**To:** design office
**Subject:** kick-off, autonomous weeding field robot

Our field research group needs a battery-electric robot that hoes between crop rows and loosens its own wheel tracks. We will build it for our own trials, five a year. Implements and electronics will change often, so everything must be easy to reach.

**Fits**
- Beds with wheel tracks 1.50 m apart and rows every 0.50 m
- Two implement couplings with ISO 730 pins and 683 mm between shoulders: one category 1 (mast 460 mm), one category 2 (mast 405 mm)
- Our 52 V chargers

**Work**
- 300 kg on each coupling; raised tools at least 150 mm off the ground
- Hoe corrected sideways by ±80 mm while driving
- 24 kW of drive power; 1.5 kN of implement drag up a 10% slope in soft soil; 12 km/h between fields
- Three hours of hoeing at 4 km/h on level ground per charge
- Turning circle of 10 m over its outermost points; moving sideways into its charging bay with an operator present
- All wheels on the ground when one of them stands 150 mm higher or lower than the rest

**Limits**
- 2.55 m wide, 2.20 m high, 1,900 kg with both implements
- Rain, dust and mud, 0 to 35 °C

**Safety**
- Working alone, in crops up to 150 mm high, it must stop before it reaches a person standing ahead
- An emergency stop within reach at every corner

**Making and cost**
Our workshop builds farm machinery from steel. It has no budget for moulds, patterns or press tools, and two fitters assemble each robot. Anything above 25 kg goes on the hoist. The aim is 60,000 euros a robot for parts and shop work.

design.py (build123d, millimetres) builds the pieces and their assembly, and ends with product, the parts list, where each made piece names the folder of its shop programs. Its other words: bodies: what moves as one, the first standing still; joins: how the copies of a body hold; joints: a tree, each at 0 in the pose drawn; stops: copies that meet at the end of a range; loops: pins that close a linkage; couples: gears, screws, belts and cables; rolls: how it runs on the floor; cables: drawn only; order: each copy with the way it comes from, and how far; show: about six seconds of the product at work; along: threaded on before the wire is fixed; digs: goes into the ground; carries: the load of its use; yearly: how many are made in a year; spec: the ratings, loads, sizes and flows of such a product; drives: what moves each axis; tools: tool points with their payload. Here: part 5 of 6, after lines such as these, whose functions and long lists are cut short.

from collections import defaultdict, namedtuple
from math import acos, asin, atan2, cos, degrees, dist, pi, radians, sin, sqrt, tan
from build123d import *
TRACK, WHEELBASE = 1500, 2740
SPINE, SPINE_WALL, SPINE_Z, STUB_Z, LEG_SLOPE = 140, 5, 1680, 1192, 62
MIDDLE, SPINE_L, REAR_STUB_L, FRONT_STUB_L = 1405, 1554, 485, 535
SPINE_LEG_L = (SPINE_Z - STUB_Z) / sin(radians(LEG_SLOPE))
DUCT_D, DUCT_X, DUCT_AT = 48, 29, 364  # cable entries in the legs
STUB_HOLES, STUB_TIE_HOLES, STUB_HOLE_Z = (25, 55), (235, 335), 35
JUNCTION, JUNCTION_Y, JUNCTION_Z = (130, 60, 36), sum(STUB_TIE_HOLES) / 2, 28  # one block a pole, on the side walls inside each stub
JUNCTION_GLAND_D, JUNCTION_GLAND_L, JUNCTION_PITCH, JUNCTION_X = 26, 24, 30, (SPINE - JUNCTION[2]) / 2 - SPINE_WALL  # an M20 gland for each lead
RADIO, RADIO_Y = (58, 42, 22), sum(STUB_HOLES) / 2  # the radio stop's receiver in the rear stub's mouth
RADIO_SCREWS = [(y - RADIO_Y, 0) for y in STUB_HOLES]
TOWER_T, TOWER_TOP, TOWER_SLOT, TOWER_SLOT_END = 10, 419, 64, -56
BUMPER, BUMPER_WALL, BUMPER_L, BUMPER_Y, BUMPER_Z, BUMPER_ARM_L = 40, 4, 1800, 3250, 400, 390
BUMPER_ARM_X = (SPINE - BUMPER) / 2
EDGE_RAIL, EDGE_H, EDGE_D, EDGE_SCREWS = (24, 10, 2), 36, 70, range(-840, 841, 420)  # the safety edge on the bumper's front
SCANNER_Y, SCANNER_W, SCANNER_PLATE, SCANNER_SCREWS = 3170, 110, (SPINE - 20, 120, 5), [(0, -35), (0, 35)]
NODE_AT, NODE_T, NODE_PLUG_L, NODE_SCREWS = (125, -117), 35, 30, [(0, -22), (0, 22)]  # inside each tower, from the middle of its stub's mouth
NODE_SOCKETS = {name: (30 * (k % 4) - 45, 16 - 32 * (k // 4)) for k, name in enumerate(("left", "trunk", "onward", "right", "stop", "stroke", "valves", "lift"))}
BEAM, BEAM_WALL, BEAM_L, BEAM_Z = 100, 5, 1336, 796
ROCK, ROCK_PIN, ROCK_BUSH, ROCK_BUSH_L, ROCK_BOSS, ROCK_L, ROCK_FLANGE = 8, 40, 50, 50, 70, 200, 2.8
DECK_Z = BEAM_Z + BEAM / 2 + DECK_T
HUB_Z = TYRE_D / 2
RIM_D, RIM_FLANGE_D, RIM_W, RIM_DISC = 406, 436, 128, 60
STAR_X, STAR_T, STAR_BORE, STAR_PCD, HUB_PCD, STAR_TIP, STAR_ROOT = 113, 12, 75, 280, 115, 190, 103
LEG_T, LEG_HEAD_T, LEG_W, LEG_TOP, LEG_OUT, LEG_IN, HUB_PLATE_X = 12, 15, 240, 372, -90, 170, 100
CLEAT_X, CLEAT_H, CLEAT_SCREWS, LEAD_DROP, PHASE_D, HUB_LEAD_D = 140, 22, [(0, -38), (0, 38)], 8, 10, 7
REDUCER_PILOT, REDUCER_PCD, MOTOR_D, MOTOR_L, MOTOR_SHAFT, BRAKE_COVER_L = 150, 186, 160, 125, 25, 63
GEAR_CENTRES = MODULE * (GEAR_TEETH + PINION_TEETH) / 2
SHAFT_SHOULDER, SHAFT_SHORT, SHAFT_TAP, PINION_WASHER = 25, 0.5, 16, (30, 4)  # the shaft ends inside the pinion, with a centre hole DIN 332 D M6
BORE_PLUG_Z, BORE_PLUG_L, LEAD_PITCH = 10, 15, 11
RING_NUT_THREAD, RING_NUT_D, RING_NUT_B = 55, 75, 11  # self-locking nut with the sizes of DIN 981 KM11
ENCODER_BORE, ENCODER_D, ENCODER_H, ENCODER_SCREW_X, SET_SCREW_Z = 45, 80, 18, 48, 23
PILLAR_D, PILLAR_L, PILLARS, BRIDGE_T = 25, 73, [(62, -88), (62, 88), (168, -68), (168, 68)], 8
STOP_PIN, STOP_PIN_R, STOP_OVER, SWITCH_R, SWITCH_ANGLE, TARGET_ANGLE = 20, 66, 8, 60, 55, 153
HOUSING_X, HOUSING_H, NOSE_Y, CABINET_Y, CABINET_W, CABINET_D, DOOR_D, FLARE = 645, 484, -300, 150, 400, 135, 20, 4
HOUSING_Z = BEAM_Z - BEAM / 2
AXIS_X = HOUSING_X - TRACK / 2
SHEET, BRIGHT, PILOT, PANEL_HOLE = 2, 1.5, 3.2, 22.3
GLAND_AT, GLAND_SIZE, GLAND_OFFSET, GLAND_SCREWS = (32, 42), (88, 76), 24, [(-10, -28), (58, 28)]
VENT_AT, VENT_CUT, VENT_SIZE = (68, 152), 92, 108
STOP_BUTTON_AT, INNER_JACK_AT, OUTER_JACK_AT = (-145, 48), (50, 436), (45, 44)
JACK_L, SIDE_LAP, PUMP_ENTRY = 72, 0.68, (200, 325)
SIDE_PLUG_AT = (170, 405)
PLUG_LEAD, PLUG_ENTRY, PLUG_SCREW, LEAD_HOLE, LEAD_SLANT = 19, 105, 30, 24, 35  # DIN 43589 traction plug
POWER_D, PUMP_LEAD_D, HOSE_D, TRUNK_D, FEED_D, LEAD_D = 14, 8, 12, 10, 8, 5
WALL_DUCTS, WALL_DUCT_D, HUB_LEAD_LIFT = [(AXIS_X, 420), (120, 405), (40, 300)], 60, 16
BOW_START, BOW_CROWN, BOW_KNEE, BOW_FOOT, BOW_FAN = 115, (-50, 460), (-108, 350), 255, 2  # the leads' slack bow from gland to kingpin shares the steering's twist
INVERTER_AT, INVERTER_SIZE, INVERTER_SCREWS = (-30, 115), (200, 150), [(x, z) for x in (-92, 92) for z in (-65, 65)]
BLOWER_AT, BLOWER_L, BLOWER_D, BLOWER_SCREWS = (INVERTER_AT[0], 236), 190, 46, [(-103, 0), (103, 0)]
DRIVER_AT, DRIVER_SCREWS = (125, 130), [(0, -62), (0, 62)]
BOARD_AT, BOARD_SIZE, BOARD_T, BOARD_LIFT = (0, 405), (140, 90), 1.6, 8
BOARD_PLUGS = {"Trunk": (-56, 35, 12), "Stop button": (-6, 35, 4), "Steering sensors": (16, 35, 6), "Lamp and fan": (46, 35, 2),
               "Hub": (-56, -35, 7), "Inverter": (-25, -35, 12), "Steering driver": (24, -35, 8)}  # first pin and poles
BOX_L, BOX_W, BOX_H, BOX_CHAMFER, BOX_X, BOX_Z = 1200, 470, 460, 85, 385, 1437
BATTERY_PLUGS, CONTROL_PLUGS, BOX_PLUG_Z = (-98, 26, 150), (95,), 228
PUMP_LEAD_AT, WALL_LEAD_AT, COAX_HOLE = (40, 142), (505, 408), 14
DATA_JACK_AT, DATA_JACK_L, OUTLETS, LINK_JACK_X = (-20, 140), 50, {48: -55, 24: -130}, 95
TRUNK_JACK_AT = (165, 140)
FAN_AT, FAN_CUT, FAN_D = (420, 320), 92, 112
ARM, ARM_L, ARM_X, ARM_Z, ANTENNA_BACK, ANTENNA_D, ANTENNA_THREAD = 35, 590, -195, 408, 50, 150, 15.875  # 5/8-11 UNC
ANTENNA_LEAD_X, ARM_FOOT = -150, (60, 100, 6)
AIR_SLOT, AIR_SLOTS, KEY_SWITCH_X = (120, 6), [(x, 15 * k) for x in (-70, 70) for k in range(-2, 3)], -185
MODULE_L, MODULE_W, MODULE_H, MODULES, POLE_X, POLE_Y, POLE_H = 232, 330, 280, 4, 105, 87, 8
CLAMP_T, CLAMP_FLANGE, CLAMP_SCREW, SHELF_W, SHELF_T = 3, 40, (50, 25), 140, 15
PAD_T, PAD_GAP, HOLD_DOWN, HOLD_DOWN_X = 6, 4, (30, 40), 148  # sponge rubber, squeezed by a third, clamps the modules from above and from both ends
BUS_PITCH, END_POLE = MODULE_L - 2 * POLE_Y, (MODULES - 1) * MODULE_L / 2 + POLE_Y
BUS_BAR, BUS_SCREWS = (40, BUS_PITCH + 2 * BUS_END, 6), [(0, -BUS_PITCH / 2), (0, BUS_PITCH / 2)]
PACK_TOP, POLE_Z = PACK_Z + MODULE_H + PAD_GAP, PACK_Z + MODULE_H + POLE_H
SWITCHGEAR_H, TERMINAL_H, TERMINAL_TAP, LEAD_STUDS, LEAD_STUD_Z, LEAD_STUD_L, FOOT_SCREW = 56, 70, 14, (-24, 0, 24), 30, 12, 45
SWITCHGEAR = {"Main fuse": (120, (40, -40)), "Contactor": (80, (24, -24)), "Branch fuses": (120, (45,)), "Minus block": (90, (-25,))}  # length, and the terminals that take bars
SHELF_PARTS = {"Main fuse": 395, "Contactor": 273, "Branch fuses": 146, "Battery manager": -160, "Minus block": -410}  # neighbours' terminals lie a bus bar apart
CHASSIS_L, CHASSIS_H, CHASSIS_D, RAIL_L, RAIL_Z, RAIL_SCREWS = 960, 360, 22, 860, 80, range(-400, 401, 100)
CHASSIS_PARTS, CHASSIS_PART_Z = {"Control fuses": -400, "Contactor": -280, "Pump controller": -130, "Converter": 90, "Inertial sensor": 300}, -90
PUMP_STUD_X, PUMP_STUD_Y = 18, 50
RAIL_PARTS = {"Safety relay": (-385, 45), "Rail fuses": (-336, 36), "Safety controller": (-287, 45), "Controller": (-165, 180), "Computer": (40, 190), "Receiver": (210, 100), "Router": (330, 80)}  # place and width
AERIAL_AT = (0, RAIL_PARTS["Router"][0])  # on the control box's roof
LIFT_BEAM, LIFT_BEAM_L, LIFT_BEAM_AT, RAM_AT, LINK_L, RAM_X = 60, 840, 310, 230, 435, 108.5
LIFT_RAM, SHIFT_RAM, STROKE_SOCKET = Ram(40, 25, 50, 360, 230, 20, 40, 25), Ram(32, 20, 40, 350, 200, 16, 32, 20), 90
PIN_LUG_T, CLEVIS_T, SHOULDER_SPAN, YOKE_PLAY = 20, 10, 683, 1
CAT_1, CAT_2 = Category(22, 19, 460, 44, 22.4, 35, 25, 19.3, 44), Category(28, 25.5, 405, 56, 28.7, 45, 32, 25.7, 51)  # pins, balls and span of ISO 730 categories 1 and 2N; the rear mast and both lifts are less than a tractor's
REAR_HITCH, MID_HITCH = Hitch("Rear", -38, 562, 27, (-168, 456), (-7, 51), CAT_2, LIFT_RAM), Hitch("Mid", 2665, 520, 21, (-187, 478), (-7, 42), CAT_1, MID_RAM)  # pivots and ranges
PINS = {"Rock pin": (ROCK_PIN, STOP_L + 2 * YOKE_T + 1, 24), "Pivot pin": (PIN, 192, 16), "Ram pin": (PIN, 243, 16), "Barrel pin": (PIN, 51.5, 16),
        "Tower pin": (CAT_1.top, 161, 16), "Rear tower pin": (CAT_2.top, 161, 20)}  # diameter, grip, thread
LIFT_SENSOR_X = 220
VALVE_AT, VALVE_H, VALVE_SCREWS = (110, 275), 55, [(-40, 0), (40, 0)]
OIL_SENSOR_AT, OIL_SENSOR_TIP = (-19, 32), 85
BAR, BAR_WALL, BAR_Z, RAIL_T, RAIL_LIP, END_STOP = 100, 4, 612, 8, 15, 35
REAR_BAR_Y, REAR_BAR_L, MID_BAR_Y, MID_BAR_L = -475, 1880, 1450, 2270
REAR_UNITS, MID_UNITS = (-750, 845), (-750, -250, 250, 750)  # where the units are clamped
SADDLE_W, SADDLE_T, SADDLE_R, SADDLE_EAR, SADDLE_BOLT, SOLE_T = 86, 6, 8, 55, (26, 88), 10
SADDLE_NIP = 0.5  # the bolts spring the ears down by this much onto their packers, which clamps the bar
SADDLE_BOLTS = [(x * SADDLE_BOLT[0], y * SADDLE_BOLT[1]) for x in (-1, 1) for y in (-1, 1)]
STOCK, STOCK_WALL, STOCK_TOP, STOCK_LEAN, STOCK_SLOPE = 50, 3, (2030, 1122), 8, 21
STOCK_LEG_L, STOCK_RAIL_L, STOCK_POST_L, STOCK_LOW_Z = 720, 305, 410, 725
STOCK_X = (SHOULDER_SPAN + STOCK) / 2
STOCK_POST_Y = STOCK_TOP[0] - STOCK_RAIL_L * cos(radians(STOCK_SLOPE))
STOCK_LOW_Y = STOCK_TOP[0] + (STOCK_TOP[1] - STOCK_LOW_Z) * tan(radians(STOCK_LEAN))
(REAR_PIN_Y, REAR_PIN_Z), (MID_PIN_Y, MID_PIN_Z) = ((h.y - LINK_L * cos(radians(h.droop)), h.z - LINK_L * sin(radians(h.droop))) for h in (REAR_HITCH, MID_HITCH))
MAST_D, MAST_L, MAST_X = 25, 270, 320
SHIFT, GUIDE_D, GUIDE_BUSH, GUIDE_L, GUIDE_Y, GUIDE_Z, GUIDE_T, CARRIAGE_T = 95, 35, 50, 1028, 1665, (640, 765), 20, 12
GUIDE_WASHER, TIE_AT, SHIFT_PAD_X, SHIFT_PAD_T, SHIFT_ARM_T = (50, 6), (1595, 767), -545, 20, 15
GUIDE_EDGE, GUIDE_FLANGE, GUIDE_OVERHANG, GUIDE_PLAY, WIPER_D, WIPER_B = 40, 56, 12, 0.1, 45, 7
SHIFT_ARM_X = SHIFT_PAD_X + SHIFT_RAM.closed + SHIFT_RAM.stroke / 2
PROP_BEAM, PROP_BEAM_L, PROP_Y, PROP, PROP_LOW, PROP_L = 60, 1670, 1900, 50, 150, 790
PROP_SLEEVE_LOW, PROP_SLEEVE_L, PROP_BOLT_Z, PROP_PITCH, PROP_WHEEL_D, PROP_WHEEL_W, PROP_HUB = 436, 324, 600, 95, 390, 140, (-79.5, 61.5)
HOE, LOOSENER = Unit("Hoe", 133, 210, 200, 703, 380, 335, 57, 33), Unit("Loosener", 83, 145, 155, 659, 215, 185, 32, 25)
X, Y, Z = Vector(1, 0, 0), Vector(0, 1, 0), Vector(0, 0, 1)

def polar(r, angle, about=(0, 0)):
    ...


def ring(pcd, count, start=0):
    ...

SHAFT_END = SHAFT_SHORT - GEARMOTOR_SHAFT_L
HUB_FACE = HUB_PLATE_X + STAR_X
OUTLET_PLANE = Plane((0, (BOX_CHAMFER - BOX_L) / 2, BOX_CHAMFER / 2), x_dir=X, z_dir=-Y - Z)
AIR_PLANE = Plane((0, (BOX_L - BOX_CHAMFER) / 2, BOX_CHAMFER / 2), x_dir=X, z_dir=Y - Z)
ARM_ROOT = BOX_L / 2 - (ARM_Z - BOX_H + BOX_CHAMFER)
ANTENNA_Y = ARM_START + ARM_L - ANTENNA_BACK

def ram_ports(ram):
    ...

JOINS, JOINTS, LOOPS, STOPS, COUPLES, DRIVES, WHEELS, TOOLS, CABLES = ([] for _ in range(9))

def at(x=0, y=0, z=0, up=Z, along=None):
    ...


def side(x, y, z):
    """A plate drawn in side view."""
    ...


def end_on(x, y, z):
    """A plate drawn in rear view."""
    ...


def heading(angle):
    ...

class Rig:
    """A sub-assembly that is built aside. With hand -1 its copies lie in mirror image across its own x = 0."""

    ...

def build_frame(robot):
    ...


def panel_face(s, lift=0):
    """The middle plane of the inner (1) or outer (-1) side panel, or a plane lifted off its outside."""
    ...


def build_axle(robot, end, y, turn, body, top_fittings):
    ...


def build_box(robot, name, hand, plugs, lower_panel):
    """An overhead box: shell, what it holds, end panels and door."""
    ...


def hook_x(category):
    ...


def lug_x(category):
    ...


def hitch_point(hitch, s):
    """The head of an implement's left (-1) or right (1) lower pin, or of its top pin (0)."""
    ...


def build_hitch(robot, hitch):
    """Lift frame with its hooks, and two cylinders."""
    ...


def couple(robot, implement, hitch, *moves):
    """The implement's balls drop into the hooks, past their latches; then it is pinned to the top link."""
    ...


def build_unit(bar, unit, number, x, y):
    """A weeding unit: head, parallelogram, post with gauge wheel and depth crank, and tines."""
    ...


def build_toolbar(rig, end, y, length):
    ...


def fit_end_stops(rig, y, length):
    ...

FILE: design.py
def build_loosener(robot):
    rig = robot.aside("loosener", body="rear toolbar")
    bar = build_toolbar(rig, "Rear", REAR_BAR_Y, REAR_BAR_L)
    lugs = rig.put("Rear mast lug", [side(s * lug_x(CAT_2), REAR_PIN_Y, REAR_PIN_Z + CAT_2.mast) for s in (-1, 1)], Z, weld=bar)
    rig.keeper(hitch_point(REAR_HITCH, 0), CAT_2.top, lugs[1])
    for s, hand in ((-1, "left"), (1, "right")):
        seat, clevis = at(s * hook_x(CAT_2), REAR_BAR_Y + BAR / 2, BAR_Z), rig.aside(f"{hand} clevis")
        sole = clevis.put("Saddle sole", seat * Pos(0, 0, -RAIL_T - SOLE_T / 2))
        plates = clevis.put("Rear clevis", [side(s * hook_x(CAT_2) + u * (CAT_2.ball_w + 1 + CLEVIS_T) / 2, REAR_PIN_Y, REAR_PIN_Z) for u in (-s, s)], -Z, weld=sole)
        clevis.keeper(hitch_point(REAR_HITCH, s), CAT_2.lower, plates[0])
        clevis.put("Saddle packer", [seat * Pos(0, u * SADDLE_BOLT[1], -RAIL_T / 2) for u in (-1, 1)], weld=sole)
        rig.put("Saddle", seat)
        rig.take(clevis, -Z * 50)
        rig.bolts("Bolt M12x45", "Lock nut M12", seat * Pos(0, 0, SADDLE_T + SADDLE_NIP), SADDLE_BOLTS, SADDLE_T + SADDLE_NIP + RAIL_T + SOLE_T)
    for number, x in enumerate(REAR_UNITS, 1):
        build_unit(rig, LOOSENER, number, x, REAR_BAR_Y)
    fit_end_stops(rig, REAR_BAR_Y, REAR_BAR_L)
    couple(robot, rig, REAR_HITCH, -Y * 300)

def build_hoe(robot):
    rig = robot.aside("hoe", body="headstock")
    top = Vector(0, *STOCK_TOP)
    up_leg, down_rail = heading(90 + STOCK_LEAN), heading(180 + STOCK_SLOPE)
    rear = top + down_rail * STOCK_RAIL_L
    legs, rails, posts, sills, guides = [], [], [], [], []
    for s in (-1, 1):
        cheek = rig.moved(Pos(s * STOCK_X, 0, 0))
        legs.append(cheek.put("Headstock leg", at(*(top - up_leg * STOCK_LEG_L), up_leg), X * s, **({"weld": [ties[0], ties[2]]} if s > 0 else {})))
        rails.append(cheek.put("Headstock rail", at(*top, down_rail), X * s, weld=[legs[-1]] + (ties[:2] if s > 0 else [])))
        posts.append(cheek.put("Headstock post", at(*rear, -Z), X * s, weld=[rails[-1]] + ([ties[1], ties[3]] if s > 0 else [])))
        sills.append(cheek.put("Headstock sill", at(0, STOCK_POST_Y + STOCK / 2, STOCK_LOW_Z, Y), X * s, weld=[legs[-1], posts[-1]]))
        guides.append(cheek.put("Guide plate", side(0, GUIDE_Y, GUIDE_Z[0]), -Y, weld=posts[-1]))
        lug = cheek.put("Mid pin lug", side(-s * (STOCK + PIN_LUG_T) / 2, MID_PIN_Y, MID_PIN_Z), -X * s, weld=legs[-1])
        rig.put("Mid lower pin", hitch_point(MID_HITCH, s), travel=90, weld=lug)
        if s < 0:
            ends = ((top.Y, top.Z, legs + rails), (rear.Y, rear.Z, rails + posts), (STOCK_LOW_Y, STOCK_LOW_Z, legs), (STOCK_POST_Y, STOCK_LOW_Z, posts))
            ties = [rig.put("Headstock tie", side(-SHOULDER_SPAN / 2, y, z), weld=others) for y, z, others in ends]
    lugs = rig.put("Mid mast lug", [side(s * lug_x(CAT_1), MID_PIN_Y, MID_PIN_Z + CAT_1.mast) for s in (-1, 1)], Y, weld=ties[2])
    rig.keeper(hitch_point(MID_HITCH, 0), CAT_1.top, lugs[1])
    rig.put("Hose mast", at(MAST_X, top.Y + (STOCK + MAST_D) / 2, top.Z - 20), Y, weld=ties[0])
    eye_z, shift_y = BAR_Z + BAR + SHIFT_PAD_T, MID_BAR_Y + BAR / 2
    rig.put("Shift arm", at(SHIFT_ARM_X, shift_y, eye_z), -Y, weld=[ties[3], *guides])
    beam = rig.put("Prop beam", side(0, PROP_Y, STOCK_LOW_Z - (STOCK + PROP_BEAM) / 2), -Z, 450, weld=sills)
    prop_x = (PROP_BEAM_L + PROP_BEAM) / 2
    for s in (-1, 1):
        rig.put("Prop sleeve", at(s * prop_x, PROP_Y, PROP_SLEEVE_LOW), X * s, weld=beam)
    for s, guide in zip((-1, 1), guides):
        for z in GUIDE_Z:
            bush = rig.put("Guide bush", at(s * (STOCK_X + GUIDE_T / 2), GUIDE_Y, z, X * s), travel=50, press=guide)
            rig.put("Guide wiper", [at(s * STOCK_X + v * (GUIDE_T / 2 + GUIDE_OVERHANG), GUIDE_Y, z, X * v) for v in (-1, 1)], travel=20, press=bush)
        rig.put("Grease nipple", [at(s * STOCK_X, GUIDE_Y, z + v * GUIDE_EDGE, Z * v) for z, v in zip(GUIDE_Z, (-1, 1))], travel=30)
    for s, hand in ((-1, "left"), (1, "right")):
        rig.put("Prop stalk", at(s * prop_x, PROP_Y, PROP_LOW), -Z, 520)
        rig.bolts("Bolt M12x80", "Lock nut M12", end_on(s * prop_x, PROP_Y - PROP_BEAM / 2, PROP_BOLT_Z), [(0, 0)], PROP_BEAM)
        wheel = rig.moved(at(s * (prop_x - PROP / 2 + PROP_HUB[0] - 0.5), PROP_Y, PROP_WHEEL_D / 2, -X * s), f"{hand} prop wheel")
        wheel.put("Prop rim", at())
        WHEELS.append([wheel.body, wheel.put("Prop tyre", at(), together=True)])
        rig.pin("Pivot pin", at(s * (prop_x + PROP / 2 - PINS["Pivot pin"][1] / 2), PROP_Y, PROP_WHEEL_D / 2, X * s))
        wheel.joint(wheel.body, rig.body, wheel.body, (0, 0, 0), Z * s)
    slide = rig.aside("bar", body="mid toolbar")
    bar = build_toolbar(slide, "Mid", MID_BAR_Y, MID_BAR_L)
    plates = slide.put("Carriage plate", [side(s * (GUIDE_L + CARRIAGE_T) / 2, MID_BAR_Y + BAR, BAR_Z) for s in (-1, 1)], Y, weld=bar)
    slide.put("Shift pad", at(SHIFT_PAD_X, shift_y, eye_z - SHIFT_PAD_T / 2), weld=bar)
    slide.put("Carriage tie", side(-GUIDE_L / 2, *TIE_AT), Z, weld=plates)
    for x in sorted(MID_UNITS, key=abs):
        build_unit(slide, HOE, MID_UNITS.index(x) + 1, x, MID_BAR_Y)
    fit_end_stops(slide, MID_BAR_Y, MID_BAR_L)
    slide.put("Bar cap", [at(s * MID_BAR_L / 2, shift_y, BAR_Z + BAR / 2, X * s) for s in (-1, 1)], press=bar)
    rig.take(slide, -Y * 300)
    sliding = rig.moved(body=slide.body)
    sliding.put("Guide rod", [side(-GUIDE_L / 2, GUIDE_Y, z) for z in GUIDE_Z], -X, GUIDE_L + 30)
    for s in (-1, 1):
        sliding.put("Guide washer", [at(s * (GUIDE_L / 2 + CARRIAGE_T), GUIDE_Y, z, X * s) for z in GUIDE_Z], travel=30)
        sliding.put("Bolt M12x30", [at(s * (GUIDE_L / 2 + CARRIAGE_T + GUIDE_WASHER[1]), GUIDE_Y, z, X * s) for z in GUIDE_Z], travel=50)
    ram_z = eye_z + SHIFT_RAM.eye_w / 2
    barrel = sliding.put("Shift barrel", at(SHIFT_PAD_X, shift_y, ram_z, -Y), Z)
    rod = rig.put("Shift rod", at(SHIFT_ARM_X, shift_y, ram_z, -Y), together=True)
    sliding.put("Shoulder screw", at(SHIFT_PAD_X, shift_y, eye_z + SHIFT_RAM.eye_w))
    rig.put("Shoulder screw", at(SHIFT_ARM_X, shift_y, eye_z + SHIFT_RAM.eye_w))
    rig.joint("side shift", rig.body, slide.body, (STOCK_X, GUIDE_Y, GUIDE_Z[1]), X, "slide", range=[-SHIFT, SHIFT])
    DRIVES.append({"joint": "side shift", "by": [rod, barrel], "rated": 3900, "peak": 4900, "speed": 100, "brake": True})  # 32/20 cylinder pulling at 80 bar and at its port relief of 100; guides and soil take 1900 N
    couple(robot, rig, MID_HITCH, -Y * 110, -Z * 55, -X * 2100)


BOX_END = end_on(0, -BOX_L / 2 - SHEET, 0)
MOUTHS = []  # the open ends of the rear and the front stub, each with y pointing into the tube
DUCT_FACES = []  # the undersides of the spine's legs, where the cables enter
ROBOT = Rig("robot")
build_frame(ROBOT)
ROBOT.joint("axle rock", "frame", "front axle", (0, WHEELBASE, BEAM_Z), Y, range=[-ROCK, ROCK], holds_by="load")
STOPS += [{"joint": "axle rock", "at": s * ROCK, "between": ["Axle beam-2", "Stop plate-4"]} for s in (-1, 1)]
CORNERS = build_axle(ROBOT, "rear", 0, 0, "frame", ("Signal lamp", None)) + build_axle(ROBOT, "front", WHEELBASE, 180, "front axle", ("Radio dome", "Signal lamp"))
ROBOT.put("Bumper cap", [at(s * BUMPER_L / 2, BUMPER_Y, BUMPER_Z, X * s) for s in (-1, 1)], press=ROBOT.put("Bumper", side(0, BUMPER_Y, BUMPER_Z), -Z))
ROBOT.put("Lock nut M10", [at(s * BUMPER_ARM_X, BUMPER_Y, BUMPER_Z + BUMPER / 2 + BUMPER_WALL) for s in (-1, 1)], Y, 40)
ROBOT.screws("Cap screw M10x25", at(0, BUMPER_Y, BUMPER_Z + BUMPER / 2 - BUMPER_WALL, -Z), [(-BUMPER_ARM_X, 0), (BUMPER_ARM_X, 0)], 80)
BUMPER_FACE, SCANNER_Z = at(0, BUMPER_Y + BUMPER / 2, BUMPER_Z, Y), BUMPER_Z + 1.5 * BUMPER + SCANNER_PLATE[2]
ROBOT.put("Edge rail", BUMPER_FACE)
ROBOT.screws("Cap screw M4x10", BUMPER_FACE * Pos(0, 0, EDGE_RAIL[2]), [(x, 0) for x in EDGE_SCREWS])
ROBOT.put("Safety edge", BUMPER_FACE, snap="Edge rail-1")
ROBOT.put("Scanner", at(0, SCANNER_Y, SCANNER_Z))
ROBOT.screws("Cap screw M6x12", at(0, SCANNER_Y, SCANNER_Z - SCANNER_PLATE[2], -Z), SCANNER_SCREWS)
for number, duct_face in enumerate(DUCT_FACES, 1):
    duct_face.put("Spine grommet", [at(-DUCT_X), at(DUCT_X)], travel=20, snap=f"Spine leg-{number}")
NODES = [Rig("node", frame=mouth.inner, hand=hand, steps=ROBOT.steps) for mouth, hand in zip(MOUTHS, (1, -1))]  # as the mouths, with x to the robot's right
for node in NODES:
    node.put("Axle node", side(-SPINE / 2, *NODE_AT), -Y, 330)
    node.screws("Cap screw M6x20", at(-SPINE / 2 - TOWER_T, *NODE_AT, -X), NODE_SCREWS)
    for s in (-1, 1):  # minus on the left, plus on the right; each is wired outside the mouth, and slid in as its feed is drawn back
        node.put("Junction block", at(s * (SPINE / 2 - SPINE_WALL), JUNCTION_Y, JUNCTION_Z, -X * s, Y), -Y, 400)
        node.put("Cap screw M6x12", [at(s * SPINE / 2, y, STUB_HOLE_Z, X * s) for y in STUB_TIE_HOLES], travel=40)
MOUTHS[0].put("Radio receiver", at(SPINE / 2 - SPINE_WALL, RADIO_Y, STUB_HOLE_Z, -X), -Y)
MOUTHS[0].screws("Cap screw M6x12", side(SPINE / 2, RADIO_Y, STUB_HOLE_Z), RADIO_SCREWS)
MOUTHS[0].put("Whip aerial", at(-SPINE / 2, STUB_HOLES[0], STUB_HOLE_Z, -X, -Y), travel=40)
MOUTHS[0].bolts("Cap screw M6x20", "Lock nut M6", at(-SPINE / 2 - 4, STUB_HOLES[0], STUB_HOLE_Z, -X), [(0, 0)], SPINE_WALL + 4)
BATTERY_BOX, CONTROL_BOX = build_box(ROBOT, "Battery", 1, BATTERY_PLUGS, "Blank panel"), build_box(ROBOT, "Control", -1, CONTROL_PLUGS, "Data panel")
build_hitch(ROBOT, REAR_HITCH)
build_hitch(ROBOT, MID_HITCH)
build_hoe(ROBOT)
build_loosener(ROBOT)


# Cables and hoses

PLUS, MINUS, SIGNAL, NETWORK, HOSE = "#d8402c rubber", "black rubber", "grey rubber", "#b4dc96 rubber", "#1c1c1e rubber"


def on(rig, *points, body=None):
    return [(body or rig.body, rig.spot(*p)) for p in points]


def cable(d, finish, way):
    """A cable along the corners of way, each rounded as widely as its two straights allow."""
    spans = [b[1] - a[1] for a, b in zip(way, way[1:])]
    needs = [0, *(tan(radians(a.get_angle(b)) / 2) + 1e-6 for a, b in zip(spans, spans[1:])), 0]
    radii = [min((span.length - 1) / (a + b + 1e-9), 12 * d) for span, a, b in zip(spans, needs, needs[1:])]
    through = [(*way[0], spans[0])]
    for k, (body, corner) in enumerate(way[1:-1], 1):
        back = needs[k] * min(radii[k - 1:k + 1])
        through += [(body, corner + span.normalized() * (s * back), span) for s, span in ((-1, spans[k - 1]), (1, spans[k]))]
    through.append((*way[-1], spans[-1]))
    CABLES.append({"d": d, "finish": finish, "through": [[body, [round(v, 3) for v in p], [round(v, 4) for v in span.normalized()]] for body, p, span in through]})


def in_spine(x, lift, *knots):
    """Points of a lane inside the frame, x to the right and lift above its middle: 0 and 5 at the mouths, 1 to 4 at the bends."""
    run, skew = SPINE_LEG_L * cos(radians(LEG_SLOPE)), lift * tan(radians(LEG_SLOPE / 2))
    knee = SPINE_L / 2 + skew
    places = [(-knee - run - REAR_STUB_L + 130, STUB_Z), (-knee - run, STUB_Z), (-knee, SPINE_Z), (knee, SPINE_Z), (knee + run, STUB_Z), (knee + run + FRONT_STUB_L - 130, STUB_Z)]
    return on(ROBOT, *[(x, MIDDLE + places[k][0], places[k][1] + lift) for k in knots])


def into_duct(x, up, lift):
    """From under the rear leg through its duct to a lane."""
    middle = Vector(x, MIDDLE - SPINE_L / 2, SPINE_Z) + heading(LEG_SLOPE) * (DUCT_AT + up - SPINE_LEG_L)
    return on(ROBOT, *[middle + heading(LEG_SLOPE + 90) * v for v in (-210, -62, lift)])


def from_node(node, socket, run, *points):
    """From a socket of an axle node along its own lane to y = run, and on through points (y, z) of that lane or (x, y, z)."""
    u, v = NODE_SOCKETS[socket]
    lane, y, z = 44 + 0.4 * u, NODE_AT[0] + u, NODE_AT[1] + v
    return on(node, (NODE_T + NODE_PLUG_L - SPINE / 2, y, z), (lane, y, z), (lane, run, z), *[p if len(p) == 3 else (lane, *p) for p in points])


def wire_corner(corner, node):
    leg, stud_y, stud_z = f"{corner.name} leg", CABINET_Y + 70, INVERTER_AT[1] + 63
    (_, high), (duct_x, _), (small_x, low) = WALL_DUCTS
    out, hand = -corner.hand, corner.name.split()[1]
    right = 1 if hand == "right" else -1

    def to_board(name, y, aside=0):
        u, v, poles = BOARD_PLUGS[name]
        return [(out * (u + 1.75 * (poles - 1) + aside), depth, BOARD_AT[1] + v) for depth in (y, CABINET_Y + 17)]

    def bow(aside, lift, lane_x, lane_y):
        """From a hole of the lead gland to a lane in the kingpin, each counted from its middle. Nothing ties the leads on this way, and they fan out at the knee."""
        (crown_y, crown_z), (knee_y, knee_z), x = BOW_CROWN, BOW_KNEE, AXIS_X + aside
        knee = (AXIS_X + BOW_FAN * (aside + lane_x), knee_y + BOW_FAN * lane_y - lift, knee_z)
        return [(x, CABINET_Y + 8, high + lift), (x, BOW_START, high + lift), (x, crown_y, crown_z + lift), knee, (AXIS_X + lane_x, lane_y, BOW_FOOT)]

    for s, finish, stud in ((1, PLUS, INVERTER_AT[0] + 60), (-1, MINUS, INVERTER_AT[0] + 30)):
        z = SIDE_PLUG_AT[1] + s * PLUG_LEAD
        socket, entry, plug, loop = [(panel_face(1, 19) * Pos(SIDE_PLUG_AT[0] + u, z)).position for u in (-50, -PLUG_ENTRY - 9, 98, 235)]
        cable(POWER_D, finish, on(corner, socket, entry, (duct_x, entry.Y, z), (duct_x, stud_y + 16 * s, z), (duct_x, stud_y + 16 * s, 305), (stud, stud_y + 8 * s, 250), (stud, stud_y, stud_z)))
        gland = [(s * JUNCTION_X, JUNCTION_Y - JUNCTION[0] / 2 - run, JUNCTION_Z + s * right * JUNCTION_PITCH / 2) for run in (0, JUNCTION_GLAND_L, 50)]
        cable(POWER_D, finish, on(node, *gland, (right * 22, 70, 9 * s), (right * 22, -75, 9 * s - 15)) + on(corner, (480, -285, 305 + 9 * s), (310, -300, 300 + 12 * s), loop, plug))
    under, box_z = HUB_Z + LEG_TOP - LEAD_DROP - HOUSING_Z, HUB_Z + MOTOR_D / 2 + 22 - HOUSING_Z
    for k in (-1, 0, 1):
        x, y = AXIS_X + LEAD_PITCH * k, -LEAD_PITCH * k
        cable(PHASE_D, MINUS, on(corner, (INVERTER_AT[0] + 30 * (k - 1), stud_y, stud_z), (x, stud_y, high), *bow(LEAD_PITCH * k, 0, 0, y))
              + on(corner, (AXIS_X, y, under + 58), (AXIS_X, y, under + 33), (AXIS_X, y, under), (AXIS_X + 170, y, under), (AXIS_X + 215, 2 * y, under), (AXIS_X + 215, 2 * y, box_z), body=leg))
    cable(HUB_LEAD_D, SIGNAL, on(corner, *to_board("Hub", stud_y)[::-1], (AXIS_X, stud_y, high + HUB_LEAD_LIFT), *bow(0, HUB_LEAD_LIFT, -LEAD_PITCH, 0))
          + on(corner, (AXIS_X - LEAD_PITCH, 0, under + 58), (AXIS_X - LEAD_PITCH, 0, under + 28), (AXIS_X - LEAD_PITCH, 0, under), (AXIS_X + 30, 47, under), (AXIS_X + 62, 47, under),
               (AXIS_X + 100, 24, under), (AXIS_X + 160, 24, under), (AXIS_X + 190, 24, under), (AXIS_X + 190, 24, box_z), body=leg))
    top = DECK_Z + PILLAR_L + BRIDGE_T - HOUSING_Z
    cable(FEED_D, "orange rubber", on(corner, (AXIS_X + GEAR_CENTRES, 56, top + 170), (AXIS_X + GEAR_CENTRES, 85, top + 170), (small_x + 14, 115, low + 10), (small_x + 14, 185, low + 10), (DRIVER_AT[0], 185, 240), (DRIVER_AT[0], 185, 184)))
    for k, s in enumerate((-1, 1)):
        x, y = polar(SWITCH_R, s * SWITCH_ANGLE, (AXIS_X, 0))
        cable(4, MINUS, on(corner, (x, y, top + 40), (x, y, low - 6 - 10 * k), (x, 100, low - 6 - 10 * k), (small_x - 8, 100, low - 6 - 10 * k), (small_x - 8, 190 + 8 * k, low - 6 - 10 * k), *to_board("Steering sensors", 190 + 8 * k, 5 * k - 7)))
    gland = [(panel_face(-1, lift) * Pos(*GLAND_AT)).position for lift in (-42, -3, 14, 110)]
    jack_y, jack_z = CABINET_Y + OUTER_JACK_AT[0], OUTER_JACK_AT[1]
    cable(LEAD_D, SIGNAL, on(corner, (AXIS_X, ENCODER_D / 2, top + 10), (AXIS_X, 70, top + 20), (gland[0].X, 85, top + 20), (gland[0].X, 128, top + 20), (gland[0].X, 128, 90), *gland, (-350, 150, 5), (-330, jack_y, jack_z), (-CABINET_W / 2 - JACK_L, jack_y, jack_z)))
    cable(LEAD_D, SIGNAL, on(corner, (14 - CABINET_W / 2, jack_y, jack_z), (-150, jack_y, jack_z - 4), (-150, 255, jack_z - 4), *to_board("Steering sensors", 255, 6)))
    cable(4, MINUS, on(corner, (28 - CABINET_W / 2, CABINET_Y + VENT_AT[0], VENT_AT[1]), (-152, CABINET_Y + VENT_AT[0], VENT_AT[1]), (-152, 230, 360), *to_board("Lamp and fan", 230, 2)))
    x, y = STOP_BUTTON_AT[0], CABINET_Y + STOP_BUTTON_AT[1]
    cable(LEAD_D, "yellow rubber", on(corner, (x + 10, y, HOUSING_H - 38), *to_board("Stop button", y)))
    jack_y, jack_z = CABINET_Y + INNER_JACK_AT[0], INNER_JACK_AT[1]
    cable(TRUNK_D, SIGNAL, on(corner, (CABINET_W / 2 - 14, jack_y, jack_z), (duct_x, jack_y, jack_z + 14), *to_board("Trunk", jack_y + 10)))
    cable(HUB_LEAD_D, SIGNAL, on(corner, *to_board("Inverter", 195)[::-1], (INVERTER_AT[0] + 25, 195, INVERTER_AT[1] + 73)))
    cable(LEAD_D, SIGNAL, on(corner, *to_board("Steering driver", 188)[::-1], (DRIVER_AT[0] - 25, 188, 250), (DRIVER_AT[0] - 25, 188, 184)))
    x, y = BLOWER_AT[0] + BLOWER_L / 2 - 8, CABINET_Y - BLOWER_D / 2 - 8
    cable(4, MINUS, on(corner, (x, y, BLOWER_AT[1] + BLOWER_D / 2), (small_x + 10, y, low - 12), (small_x + 10, 212, low - 12), *to_board("Lamp and fan", 212)))
    cable(FEED_D, MINUS, on(corner, (INVERTER_AT[0] + 84, 180, DRIVER_AT[1]), (DRIVER_AT[0] - 39, 180, DRIVER_AT[1])))
    cable(TRUNK_D, MINUS, from_node(node, hand, -35, (-35, -20), (150 * right, -35, 10)) + on(corner, (380, jack_y, jack_z), (CABINET_W / 2 + JACK_L, jack_y, jack_z)))
    if corner is not CORNERS[1]:
        cable(4, MINUS, on(corner, (0, 0, HOUSING_H - 14), (0, 0, 445), (-20, 110, 445), (small_x - 6, 125, low + 14), (small_x - 6, 178, low + 14), *to_board("Lamp and fan", 205, -2)))

def wire_boxes():
    face, shelf = -BOX_L / 2 - SHEET - 18, PACK_TOP + SHELF_T
    _, contactor, _, manager, shunt = SHELF_PARTS.values()
    wall, row, rail = BOX_W / 2 - SHEET - CHASSIS_D, BOX_H / 2 + CHASSIS_PART_Z, BOX_H / 2 + RAIL_Z
    key_lead = [AIR_PLANE.from_local_coords((KEY_SWITCH_X, 0, z)) for z in (-28, -55)]

    def socket_lead(x):
        return (x, face, BOX_PLUG_Z + 50), (x, face, BOX_PLUG_Z + PLUG_ENTRY + 8), (x, face + 45, BOX_PLUG_Z + PLUG_ENTRY + 8)

    for s, finish in ((1, PLUS), (-1, MINUS)):
        leads = [x + s * PLUG_LEAD for x in BATTERY_PLUGS]
        unit = "Branch fuses" if s > 0 else "Minus block"
        stud_y, entry = SHELF_PARTS[unit] - SWITCHGEAR[unit][0] / 2 - LEAD_STUD_L, BOX_PLUG_Z + PLUG_ENTRY + 8
        for x, stud, (lane, bed) in zip(leads, LEAD_STUDS, ((-62, shelf), (62, shelf), (HOLD_DOWN_X + 8, PACK_TOP + HOLD_DOWN[1]))):
            run = [(x, face + 63, entry), *[(lane, y, bed + POWER_D / 2 + 1) for y in (face + 100, stud_y - 105)]] if s > 0 else [(x, face + 77, entry)]
            cable(POWER_D, finish, on(BATTERY_BOX, *socket_lead(x), *run, *[(stud, y, shelf + LEAD_STUD_Z) for y in (stud_y - 33, stud_y)]))
        drops = [on(BATTERY_BOX, (x, face, BOX_PLUG_Z - 98), (x, face, z + 9 * s)) for x, z in zip(leads, (-45, -5, -40))]
        for drop, x, (*knots, last), node in ((drops[0], -DUCT_X, (1,), NODES[0]), (drops[1], DUCT_X, (2, 3, 4), NODES[1])):
            gland = [(s * JUNCTION_X, JUNCTION_Y + JUNCTION[0] / 2 + run, JUNCTION_Z) for run in (JUNCTION_GLAND_L, 0)]
            cable(POWER_D, finish, drop + into_duct(x + 8 * s, -7, 8) + in_spine(x + 8 * s, 8, *knots) + in_spine(s * JUNCTION_X, JUNCTION_Z, last) + on(node, *gland))
        x = CONTROL_PLUGS[0] - s * PLUG_LEAD
        cable(POWER_D, finish, drops[2] + on(ROBOT, (20, MIDDLE + face - 10, 1245 + 12 * s)) + on(CONTROL_BOX, (x, face, -40 + 9 * s), (x, face, BOX_PLUG_Z - 98)))
        ends = [(wall - 50, CHASSIS_PARTS["Control fuses"] - 32, row)] if s > 0 else [(60, -300, 215), (wall - 60, CHASSIS_PARTS["Converter"] - 80, row)]
        cable(POWER_D, finish, on(CONTROL_BOX, *socket_lead(x), (x, face + 95, BOX_PLUG_Z + PLUG_ENTRY + 8), *ends))
    for start, end in ((manager + 40, contactor), (manager - 95, shunt + 30)):
        cable(LEAD_D, SIGNAL, on(BATTERY_BOX, (-36, start, shelf + 25), (-75, start, shelf + 25), (-75, end, shelf + 25), (-36, end, shelf + 25)))
    for s, finish in ((1, PLUS), (-1, MINUS)):
        cable(3, finish, on(BATTERY_BOX, (36, manager + 95 * s, shelf + 30), (POLE_X, manager + 95 * s, shelf + 30), (POLE_X, s * (END_POLE - 14), shelf + 30), (POLE_X, s * (END_POLE - 14), POLE_Z + BUS_BAR[2])))
    cable(LEAD_D, SIGNAL, on(BATTERY_BOX, *key_lead, (-75, key_lead[1].Y, 250), (-75, key_lead[1].Y, shelf + 35), (-75, manager + 160, shelf + 35), (-20, manager + 140, shelf + 25), (-20, manager + 110, shelf + 25)))
    controller = RAIL_PARTS["Controller"][0]
    inside, outside = ([OUTLET_PLANE.from_local_coords((LINK_JACK_X, 0, z)) for z in reach] for reach in ((-14, -45), (JACK_L, JACK_L + 45)))
    cable(LEAD_D, SIGNAL, on(BATTERY_BOX, *inside, (-95, inside[1].Y, 200), (-95, inside[1].Y, shelf + 45), (-95, manager - 60, shelf + 20), (-36, manager - 60, shelf + 20)))
    cable(LEAD_D, SIGNAL, on(BATTERY_BOX, *outside, (LINK_JACK_X + 150, outside[1].Y, -230)) + on(CONTROL_BOX, (LINK_JACK_X + 260, outside[1].Y, -230), *outside[::-1]))
    cable(LEAD_D, SIGNAL, on(CONTROL_BOX, *inside, (LINK_JACK_X - 15, -480, rail), (LINK_JACK_X - 15, controller, rail), (wall - 90, controller, rail)))
    for k in (-1, 0, 1):
        cable(3, SIGNAL, on(BATTERY_BOX, (36, manager + 60 * k, shelf + 25), (65, manager + 60 * k, shelf + 25), *[(POLE_X, k * MODULE_L, z) for z in (shelf + 25, POLE_Z + 20, POLE_Z + BUS_BAR[2])]))
    for box, end in ((BATTERY_BOX, (-36, manager + 80, shelf + 20)), (CONTROL_BOX, (wall - 80, RAIL_PARTS["Router"][0], rail))):
        cable(4, MINUS, on(box, (20 - BOX_W / 2, *FAN_AT), (50 - BOX_W / 2, *FAN_AT), (50 - BOX_W / 2, FAN_AT[0], FAN_AT[1] + 62), end))
    y = CHASSIS_PARTS
    line_out, line_in = (y["Contactor"] + v for v in SWITCHGEAR["Contactor"][1])

    def pump_stud(end, pole):
        """Onto a stud of the pump controller: its battery (-1) or motor (1) end, and plus (1) or minus (-1)."""
        return [(wall - depth, y["Pump controller"] + end * PUMP_STUD_Y, row + pole * PUMP_STUD_X) for depth in (100, TERMINAL_H)]

    cable(PUMP_LEAD_D, PLUS, on(CONTROL_BOX, (wall - TERMINAL_H, line_out, row), (wall - 100, line_out, row), *pump_stud(-1, 1)))
    cable(LEAD_D, "green rubber", on(CONTROL_BOX, (wall - 35, y["Pump controller"], row + 36), (wall - 35, y["Pump controller"], rail - 55)))
    relay, guard, computer, router = (RAIL_PARTS[name][0] for name in ("Safety relay", "Safety controller", "Computer", "Router"))
    for finish, a, b in (("yellow rubber", relay, guard), ("green rubber", computer, router - 25)):
        cable(LEAD_D, finish, on(CONTROL_BOX, *[(wall - 52, along, rail + lift) for along, lift in ((a, 55), (a, 78), (b, 78), (b, 55))]))
    cable(LEAD_D, "yellow rubber", on(CONTROL_BOX, *key_lead, (-60, 400, 60), (-60, guard, 60), (-60, guard, rail), (wall - 115, guard, rail)))
    cable(LEAD_D, MINUS, on(CONTROL_BOX, (*AERIAL_AT, BOX_H - 16), (*AERIAL_AT, rail + 105), (wall - 52, router, rail + 105), (wall - 52, router, rail + 55)))
    cable(PHASE_D, PLUS, on(CONTROL_BOX, (wall - 50, y["Control fuses"] + 32, row), (wall - 105, y["Control fuses"] + 32, row), (wall - 105, line_in, row), (wall - TERMINAL_H, line_in, row)))
    cable(6, PLUS, on(CONTROL_BOX, (wall - 50, y["Control fuses"] + 32, row - 24), (wall - 110, y["Control fuses"] + 32, row - 30), (wall - 110, y["Converter"] - 50, row - 30), (wall - 60, y["Converter"] - 50, row)))
    fuses = RAIL_PARTS["Rail fuses"][0]
    cable(FEED_D, "blue rubber", on(CONTROL_BOX, (wall - 20, y["Converter"], row + 36), (wall - 20, y["Converter"], row + 75), (wall - 20, fuses, row + 75), (wall - 20, fuses, rail - 55)))
    for k, place in enumerate(place for place, _ in RAIL_PARTS.values() if place != fuses):
        cable(LEAD_D, "blue rubber", on(CONTROL_BOX, *[(wall - 10 - 6 * k, along, rail + lift) for along, lift in ((fuses, 55), (fuses, 85), (place, 85), (place, 55))]))
    cable(LEAD_D, "blue rubber", on(CONTROL_BOX, (wall - 14, y["Converter"] + 105, row), (wall - 14, y["Inertial sensor"] - 28, row)))
    cable(LEAD_D, "yellow rubber", on(CONTROL_BOX, (wall - 50, y["Contactor"], row + 36), (wall - 50, y["Contactor"], row + 65), *[(wall - 50, RAIL_PARTS["Safety relay"][0], rail - v) for v in (85, 55)]))
    places = list(RAIL_PARTS.values())
    for (a, a_width), (b, b_width) in zip(places, places[1:]):
        cable(LEAD_D, "green rubber", on(CONTROL_BOX, (wall - 35, a + a_width / 2, rail), (wall - 35, b - b_width / 2, rail)))
    for x, (depth, along, z) in zip(OUTLETS.values(), ((50, y["Control fuses"] + 32, row + 24), (90, fuses, rail - 20))):
        cable(FEED_D, MINUS, on(CONTROL_BOX, *[OUTLET_PLANE.from_local_coords((x, 0, z)) for z in (-14, -70)], (x, along, z), (wall - depth, along, z)))
    minus = (wall - 60, y["Converter"] - 80, row)
    cable(6, MINUS, on(CONTROL_BOX, *[OUTLET_PLANE.from_local_coords((OUTLETS[48] + 7, 0, z)) for z in (-14, -50)], (OUTLETS[48] + 7, minus[1], row - 20), minus))
    cable(PUMP_LEAD_D, MINUS, on(CONTROL_BOX, minus, (wall - 135, *minus[1:]), (wall - 135, *pump_stud(-1, -1)[1][1:]), pump_stud(-1, -1)[1]))
    x, z = DATA_JACK_AT
    entry = [(panel_face(1, lift) * Pos(*PUMP_ENTRY)).position for lift in (120, 10, -10, -60)]
    cable(LEAD_D, NETWORK, on(CONTROL_BOX, (x, 12 - BOX_L / 2, z), (x, router, z), (x, router, rail - 20), (wall - 80, router, rail - 20)))
    cable(LEAD_D, NETWORK, on(CONTROL_BOX, (x, face + 18 - DATA_JACK_L, z), (x, face - 75, z), (x + 10, face - 70, -150)) + on(ROBOT, (60, 745, 1270)) + into_duct(-DUCT_X - 7, 12, -14)
          + in_spine(-DUCT_X - 7, -14, 2, 3, 4) + on(NODES[1], (-DUCT_X - 7, -50, -40), (-170, -50, -190)) + on(CORNERS[2], *entry, (70, -20, 440), (6, 0, 440), (6, 0, HOUSING_H - 14)))
    x, z = TRUNK_JACK_AT
    cable(TRUNK_D, SIGNAL, on(CONTROL_BOX, (x, 12 - BOX_L / 2, z), (x, -530, z), (40, -480, rail - 60), (40, relay, rail), (wall - 115, relay, rail)))
    cable(TRUNK_D, SIGNAL, on(CONTROL_BOX, (x, face + 18 - JACK_L, z), (x, face - 100, z), (x + 30, face - 90, -110)) + on(ROBOT, (60, 760, 1290)) + into_duct(-DUCT_X + 6, 11, 28) + in_spine(-DUCT_X + 6, 28, 1, 0) + from_node(NODES[0], "trunk", -105, (6 - DUCT_X, -105, 28))[::-1])
    cable(TRUNK_D, MINUS, from_node(NODES[0], "onward", -120, (0, -120, 45), (0, 70, 45)) + in_spine(0, 25, 1, 2, 3, 4) + from_node(NODES[1], "trunk", -105, (0, -105, 45), (0, 70, 45))[::-1])
    aerial = (-SPINE / 2 - 16, STUB_HOLE_Z + 9)
    x, end = SPINE / 2 - SPINE_WALL - RADIO[2] / 2, RADIO_Y - RADIO[0] / 2 - 8
    cable(LEAD_D, MINUS, from_node(NODES[0], "stop", -20, (-20, -50), (x, -20, STUB_HOLE_Z - 10), (x, end, STUB_HOLE_Z - 10)))
    cable(4, MINUS, on(NODES[0], (x, end, STUB_HOLE_Z + 10), (x, -25, STUB_HOLE_Z + 10), (0, -25, SPINE / 2 - 8), (aerial[0], -25, aerial[1]), (aerial[0], STUB_HOLES[0] + 13, aerial[1])))
    socket = (SCANNER_Y - SCANNER_W / 2 - 30, SCANNER_Z + 35)
    cable(HUB_LEAD_D, "yellow rubber", from_node(NODES[1], "onward", 30, (30, socket[1] - STUB_Z)) + on(ROBOT, (0, socket[0] - 40, socket[1]), (0, *socket)))
    edge_y, low = BUMPER_Y + BUMPER / 2 + EDGE_RAIL[1] + 12, BUMPER_Z - BUMPER / 2 - 22
    cable(LEAD_D, "yellow rubber", from_node(NODES[1], "stop", 45, (15, 45, low - STUB_Z)) + on(ROBOT, (15, edge_y, low), (15, edge_y, BUMPER_Z - EDGE_H / 2)))
    x, z = PUMP_LEAD_AT
    pump = CORNERS[1]
    for pole, finish in ((1, PLUS), (-1, MINUS)):
        s, stud = pole * PUMP_LEAD_D / 2, pump_stud(1, pole)[1]
        lane = DUCT_X - s
        cable(PUMP_LEAD_D, finish, on(CONTROL_BOX, stud, (x + s, *stud[1:]), (x + s, -450, z), (x + s, face + 10, z), (x + s, face - 45, z), (x + s, face - 45, -70)) + on(ROBOT, (150 - s, 790, 1370 + s))
              + into_duct(lane, 11, -18) + in_spine(lane, -18, 1, 0) + on(MOUTHS[0], (lane, -20, -30), (lane, -85 - s, -30), (170, -85 - s, -45))
              + on(pump, *[p - Y * s for p in entry], (70, -20 - s, 440), (0, -2 - s, 440), (0, -2 - s, HOUSING_H + 34)))


def lay_hoses():
    pump = CORNERS[1]
    valves = [ROBOT.moved(Pos(SPINE / 2 + TOWER_T, y + VALVE_AT[0], BEAM_Z + VALVE_AT[1])) for y in (0, WHEELBASE)]
    for s in (-1, 1):
        cable(HOSE_D + 2, HOSE, on(pump, (36 * s, 125, HOUSING_H + 154), (36 * s, 195 - 12 * s, HOUSING_H + 172), (270 - 12 * s, 150 - 12 * s, HOUSING_H + 172), (290 - 12 * s, VALVE_AT[0] + 15 * s, 340))
              + on(valves[0], (VALVE_H, 15 * s, 0)))
        x = -8 + 8 * s
        cable(HOSE_D, HOSE, on(valves[0], (30 + 10 * s, 30, 30), (30 + 10 * s, 30, 80)) + on(MOUTHS[0], (110 + 10 * s, -55 - 8 * s, -48), (-x, -55 - 8 * s, -48), (-x, 20, -48)) + in_spine(-x, -30, 0, 1, 2, 3, 4, 5)
              + on(MOUTHS[1], (x, 20, -40), (x, -55 - 8 * s, -40), (-110 - 10 * s, -55 - 8 * s, -40)) + on(valves[1], (30 + 10 * s, 90, 0), (30 + 10 * s, 55, 0)))
    for valve, node in zip(valves, NODES):
        cable(LEAD_D, MINUS, from_node(node, "valves", -18, (-18, -75), (92, -18, -75)) + on(valve, (8, 0, 95), (8, 0, 30)))
    z, x = OIL_SENSOR_AT
    cable(4, MINUS, on(valves[1], (x, OIL_SENSOR_TIP, z), (x, OIL_SENSOR_TIP + 20, z), (4, OIL_SENSOR_TIP + 20, z), (4, OIL_SENSOR_TIP + 20, 50), (4, 8, 50), (4, 8, 30)))
    for sizes, valve, node, cross_y, cross_z, run in ((REAR_HITCH, valves[0], NODES[0], -187, 543, -47), (MID_HITCH, valves[1], NODES[1], -335, 620, 436)):
        name, hitch, top, under_stub = sizes.name.lower(), ROBOT.moved(Pos(0, sizes.y, sizes.z)), Vector(0, *sizes.ram_top), STUB_Z - 97 - sizes.z
        along = (heading(180 + sizes.droop) * RAM_AT - top).normalized()
        cable(LEAD_D, MINUS, on(hitch.moved(Rot(sizes.droop, 0, 0), f"{name} lift frame"), (LIFT_SENSOR_X, 35 - LIFT_BEAM_AT, 28), (LIFT_SENSOR_X, 35 - LIFT_BEAM_AT, 48), (RAM_X, 10 - LIFT_BEAM_AT, 48), (40, 10 - LIFT_BEAM_AT, 48), (40, -70, 55))
              + on(hitch, (55, -125, 130)) + from_node(node, "lift", run)[::-1])
        for s, hand in ((-1, "left"), (1, "right")):
            for k, port in enumerate(ram_ports(sizes.ram)):
                mouth = top + X * (s * RAM_X) + along * port + along.cross(X) * (LIFT_RAM.tube / 2 + 8) + X * (s * 10)
                lane = s * (RAM_X + 52 + 16 * k)
                over = [(150, cross_y - 15 * k, cross_z), (lane, cross_y - 15 * k, cross_z)] if s < 0 else [(lane, mouth.Y, under_stub)]
                cable(HOSE_D, HOSE, on(valve, (22 + 18 * k, -55, -14 * s), (22 + 18 * k, -110, -14 * s)) + on(hitch, *over) + on(hitch, (lane, mouth.Y, mouth.Z), mouth, body=f"{name} {hand} barrel"))
    for k, port in enumerate((*ram_ports(SHIFT_RAM), STROKE_SOCKET)):
        x, y, z = SHIFT_PAD_X + port, MID_BAR_Y + BAR / 2 - SHIFT_RAM.tube / 2 - 8, BAR_Z + BAR + SHIFT_PAD_T + SHIFT_RAM.eye_w
        d, start = (LEAD_D, from_node(NODES[1], "stroke", -50, (250, -50, NODE_AT[1]))) if port == STROKE_SOCKET else (HOSE_D, on(valves[1], (VALVE_H, 30 * k - 15, 0), (170, 30 * k - 15, 0)))
        cable(d, HOSE, start + on(ROBOT, (300 + 16 * k, 2350, 1150)) + on(ROBOT, (MAST_X + 22 + 14 * k, 2130, 1400), (MAST_X + 22 + 14 * k, 2090, 1250), (250, 2120, 1020), (150 + 20 * k, 1850, 850), body="headstock")
              + on(ROBOT, (0, y + 40, 830 - 16 * k), (x, y, 815 - 16 * k), (x, y, z), body="mid toolbar"))
    top, tip = ARM_Z + ARM / 2, ANTENNA_Y
    cable(LEAD_D, SIGNAL, on(BATTERY_BOX, (ARM_X + 18, tip, top + 10), (ARM_X + 42, tip, top + 10), (ARM_X + 22, tip - 80, ARM_Z), (ARM_X + 22, ARM_ROOT + 110, ARM_Z),
                             *[(ANTENNA_LEAD_X, ARM_ROOT + v, ARM_Z + v) for v in (22, 5, -5, -20)], (ANTENNA_LEAD_X, WALL_LEAD_AT[0], ARM_Z - 20), (BOX_W / 2 - 40, *WALL_LEAD_AT))
          + on(CONTROL_BOX, (BOX_W / 2 - 30, *WALL_LEAD_AT), (180, *WALL_LEAD_AT), (180, RAIL_PARTS["Receiver"][0], WALL_LEAD_AT[1]), (180, RAIL_PARTS["Receiver"][0], BOX_H / 2 + RAIL_Z + 55)))


for number, corner in enumerate(CORNERS):
    wire_corner(corner, NODES[number // 2])
wire_boxes()
lay_hoses()


# Pieces

S355, S235, DC01, STAINLESS, C45, CRMO = "structural steel S355", "mild steel S235", "steel DC01", "stainless steel 304", "steel C45", "alloy steel 42CrMo4"
WHITE, GREEN, RED, BLACK, ZINC = "#eceee8 paint", "#4caa3c paint", "#cf3a22 paint", "#2d3135 paint", "zinc steel"


def made(material, finish, *names):
    return {name: {"folder": name.lower().replace(" ", "_"), "material": material, "finish": finish} for name in names}


def bought(name, material, finish, grams, threads=None, **more):
    return {"bought": name, "material": material, "finish": finish, "grams": grams, **({"threads": threads} if threads else {}), **more}


def thread(male, d, pitch, start, end, points=((0, 0),)):
    return [{"male": male, "d": d, "pitch": pitch, "from": [x, y, start], "to": [x, y, end]} for x, y in points]


REDUCER = "planetary hub reducer 40:1, 1200 N m, with taper bearings and lip seal"
MOTOR = "traction motor 48 V 6 kW 4700 rpm with 23 N m spring-applied brake and 1024-line encoder"
GEARMOTOR = "planetary gear motor 48 V 440 W 52:1 with holding brake, keyed shaft with tapped end"
TAPER, ENCODER = "greased taper roller bearing ISO 355 3EB, bore 60, outside 110", "absolute hollow-shaft encoder 24 V CANopen, bore 45, with spring stator coupling"
LUG_WHEEL, PROP_WHEEL, GAUGE_WHEEL = "wheel with lug tyre 680 x 170 on a 16 inch rim", "wheel 16 x 6.50-8 with block tread, bore 20", "gauge wheel 270 x 74 with sealed bearings, bore 12"
LIFT_CYLINDER, MID_CYLINDER = "hydraulic cylinder 40/25 x 230 with hose burst valve, 180 bar", "hydraulic cylinder 40/25 x 200 with hose burst valve, 180 bar"
SHIFT_CYLINDER, HOOK = "hydraulic cylinder 32/20 x 200 with built-in stroke transducer, 180 bar", "weld-on quick-coupling hook with spring latch, ISO 11001-3, category "
PLUG, PACK = "traction plug and socket DIN 43589, 80 V 320 A", "hydraulic power pack 48 V 2.4 kW, 3 cm3 pump, relief valve at 160 bar, three couplers and tank"
DOOR_LOCK, BOX_LOCK = "quarter-turn lock with escutcheon", "quarter-turn lock, round"
PIECES = {
    **made(S355, WHITE, "Spine", "Spine leg", "Rear stub", "Front stub", "Knee plate", "Hanger", "Bearer", "Rear tower plate", "Front tower plate", "Stop plate", "Fixed yoke", "Bolted yoke",
           "Bumper arm", "Leg head", "Leg cheek", "Leg skirt", "Hub plate", "Lift arm", "Lift beam", "Ram sleeve", "Antenna foot", "Pin keeper", "Pivot tube", "Ram tube", "Scanner plate"),
    **made(S355, GREEN, "Axle beam", "Rock boss", "Lock shim", "Floor plate", "Deck", "Deck web", "Pump tray"),
    **made(S355, BLACK, "Wheel star", "Rear toolbar", "Mid toolbar", "Rear rail", "Mid rail", "Saddle sole", "Saddle packer", "Rear clevis", "Rear mast lug", "Headstock leg", "Headstock rail", "Headstock post",
           "Headstock tie", "Headstock sill", "Mid pin lug", "Mid lower pin", "Mid mast lug", "Hose mast", "Guide plate", "Shift pad", "Shift arm"),
    **made(S355, RED, "Carriage plate", "Carriage tie", "Prop beam", "Prop sleeve", "Prop stalk", "Clamp block", "Link stop", "Telescope", "Telescope cap", "Wheel stalk", "Stalk nut", "Tine bar",
           "Tine rail", "Tail bar", "Link boss", *[f"{unit.name} {part}" for unit in (HOE, LOOSENER) for part in ("cheek", "web", "link", "beam", "holder")]),
    **made(S235, RED, "Hoe post", "Loosener post", "Fork"),
    **made(S235, BLACK, "Saddle"),
    **made(S235, WHITE, "Antenna arm", "Battery rail", "Pack foot", "Hold down", "Door rib", "Stay lug", "Stay post", "Lead guard", "Roof rib", "Door frame"),
    **made(S235, ZINC, "Bridge", "Hoe strap", "Loosener strap", "Crank", "Crank collar", "Guide washer", "Pinion washer", "Pack runner", "Runner fence"),
    **made(DC01, GREEN, "Outer panel", "Inner panel", "Pump panel", "Left grille", "Right grille", "Left cabinet", "Right cabinet", "Cabinet door", "Keeper"),
    **made(DC01, WHITE, "Battery tub", "Control tub", "Battery roof", "Control roof", "Box wall", "Box door", "Battery panel", "Control panel", "Blank panel", "Data panel", "Battery clamp", "Chassis plate"),
    **made(STAINLESS, "brushed stainless steel", "Lid", "Pump lid", "Side cover", "Pump hood", "Hood end"),
    **made(C45, ZINC, "Cartridge", "Wheel spacer", "Pillar", "Link sleeve", "Rear link sleeve", "Antenna sleeve"),
    **made(CRMO, "blackened steel", "Kingpin", "Steering gear"),
    **made("case-hardening steel 16MnCr5", "blackened steel", "Steering pinion"),
    **made(CRMO, ZINC, *PINS, "Mid top pin", "Rear lower pin", "Rear top pin"),
    **made(CRMO, "chrome", "Pivot sleeve"),
    **made("aluminium 6063-T6", "aluminium", "Heat sink"),
    **made("wear steel 450 HB", BLACK, "Hoe shank"),
    **made("spring steel", ZINC, "Tine"),
    **made("hardened shaft steel", "chrome", "Guide rod"),
    **made(S355, "#c9ccce paint", "Bumper"),
    **made("copper", "copper", "Bus bar"),
    **made("copper", "orange paint", "Pole bar"),
    **made("phosphor bronze", "bronze", "Guide bush"),
    **made("acetal (POM)", "dark grey plastic", "Gland plate", "Battery shelf"),
    **made("FR4", "green", "Corner board"),
    "Box keeper": {"folder": "keeper", "material": DC01, "finish": WHITE},
    "Lug keeper": {"folder": "pin_keeper", "material": S355, "finish": BLACK},
    "Mid hook": bought(HOOK + "1", "steel", WHITE, 1500),
    "Mid hook latch": bought(HOOK + "1", "steel", ZINC, 70),
    "Mid ball": bought("lower link ball ISO 730, category 1", "hardened steel", ZINC, 220),
    "Rear hook": bought(HOOK + "2", "steel", GREEN, 2100),
    "Rear hook latch": bought(HOOK + "2", "steel", ZINC, 70),
    "Rear ball": bought("lower link ball ISO 730, category 2", "hardened steel", ZINC, 450),
    **{f"Linch {part}": bought("linch pin 6 x 42, shaft up to 28, DIN 11023", material, ZINC, grams) for part, material, grams in (("pin", "mild steel", 13.9), ("ring", "spring steel", 10))},
    "Reducer case": bought(REDUCER, "cast iron", "black paint", 9500, thread(False, 12, 1.75, 0, 20, ring(REDUCER_PCD, 8))),
    "Reducer hub": bought(REDUCER, "steel", "steel", 10500, thread(False, 12, 1.75, HUB_FACE, HUB_FACE - 25, ring(HUB_PCD, 4, 45))),
    "Reducer sun": bought(REDUCER, "steel", "steel", 850),
    "Motor case": bought(MOTOR, "aluminium", "aluminium", 3200),
    "Motor stator": bought(MOTOR, "steel", "copper", 6200),
    "Motor rotor": bought(MOTOR, "steel", "steel", 4400),
    "Motor bearing": bought(MOTOR, "bearing steel", "steel", 130),
    "Brake body": bought(MOTOR, "steel", ZINC, 2300),
    "Brake disc": bought(MOTOR, "aluminium", "black plastic", 250),
    "Motor encoder": bought(MOTOR, "PA6", "black plastic", 50),
    "Brake cover": bought(MOTOR, "aluminium", "aluminium", 400),
    "Steering motor": bought(GEARMOTOR, "aluminium", "black paint", 6000),
    "Steering shaft": bought(GEARMOTOR, "steel", "steel", 320, thread(False, 6, 1, SHAFT_END, SHAFT_END + SHAFT_TAP)),
    "Steering encoder": bought(ENCODER, "aluminium", "aluminium", 260),
    "Encoder hub": bought(ENCODER, "aluminium", "aluminium", 70, [{"male": False, "d": 4, "pitch": 0.7, "from": [-ENCODER_BORE / 2 - 6, 0, SET_SCREW_Z], "to": [-ENCODER_BORE / 2, 0, SET_SCREW_Z]}]),
    "Bearing cup": bought(TAPER, "bearing steel", "ground steel", 290),
    "Bearing cone": bought(TAPER, "bearing steel", "ground steel", 600),
    "Kingpin seal": bought("shaft seal DIN 3760 A 75 x 115 x 12", "rubber NBR", "black rubber", 60),
    "Key": bought("parallel key DIN 6885 AB 18 x 11 x 36", "steel", "steel", 53),
    "Ring nut": bought("self-locking shaft nut M55 x 2", "steel", "steel", 160, thread(False, RING_NUT_THREAD, 2, 0, RING_NUT_B)),
    "Stop pin": bought("hardened dowel pin ISO 8734, 20 x 50", "hardened steel", "ground steel", 122),
    "Limit switch": bought("inductive limit switch M12, 24 V, range 4 mm", "brass", "nickel", 30, thread(True, 12, 1, 30, -26)),
    "Switch nut": bought("thin sensor nut M12 x 1", "brass", "nickel", 4, thread(False, 12, 1, 0, 4)),
    "Lead cleat": bought("split cable cleat for three leads of 10 and two of 7", "PP", "black plastic", 30),
    "Lead gland": bought("cable gland grommet for a hole of 60, gripping three leads of 10 and one of 7", "rubber EPDM", "black rubber", 20),
    "Bore plug": bought("split rubber cable plug for a bore of 36, gripping three leads of 10 and one of 7", "rubber EPDM", "black rubber", 14),
    "Drag washer": bought("rubber friction washer 10 x 20 x 3", "rubber NBR", "black rubber", 1),
    "Jam nut": {"bought": "ISO4032 M12"},
    **{f"Jam nut M{d}": {"bought": f"ISO4032 M{d}"} for d in (10, 16)},
    "Rim": bought(LUG_WHEEL, "steel", "black paint", 8500, thread(False, 14, 2, RIM_DISC, RIM_DISC - 18, ring(STAR_PCD, 6))),

    "Tyre": bought(LUG_WHEEL, "rubber", "#3b3c3f rubber", 10500),
    "Prop rim": bought(PROP_WHEEL, "steel", RED, 2600),
    "Prop tyre": bought(PROP_WHEEL, "rubber", "#3b3c3f rubber", 2800),
    "Hoe rim": bought(GAUGE_WHEEL + ", red", "steel", RED, 1500),
    "Hoe tyre": bought(GAUGE_WHEEL + ", red", "rubber", "#3b3c3f rubber", 1100),
    "Loosener rim": bought(GAUGE_WHEEL, "steel", "black paint", 1500),
    "Loosener tyre": bought(GAUGE_WHEEL, "rubber", "#3b3c3f rubber", 1100),
    "Rock bush": bought("flanged bronze bush 40 x 50 x 53, self-lubricating with graphite plugs", "bronze", "bronze", 340),
    "Link bush": bought("flanged composite bush 16 x 18 x 17, flange 24", "bronze", "bronze", 8),
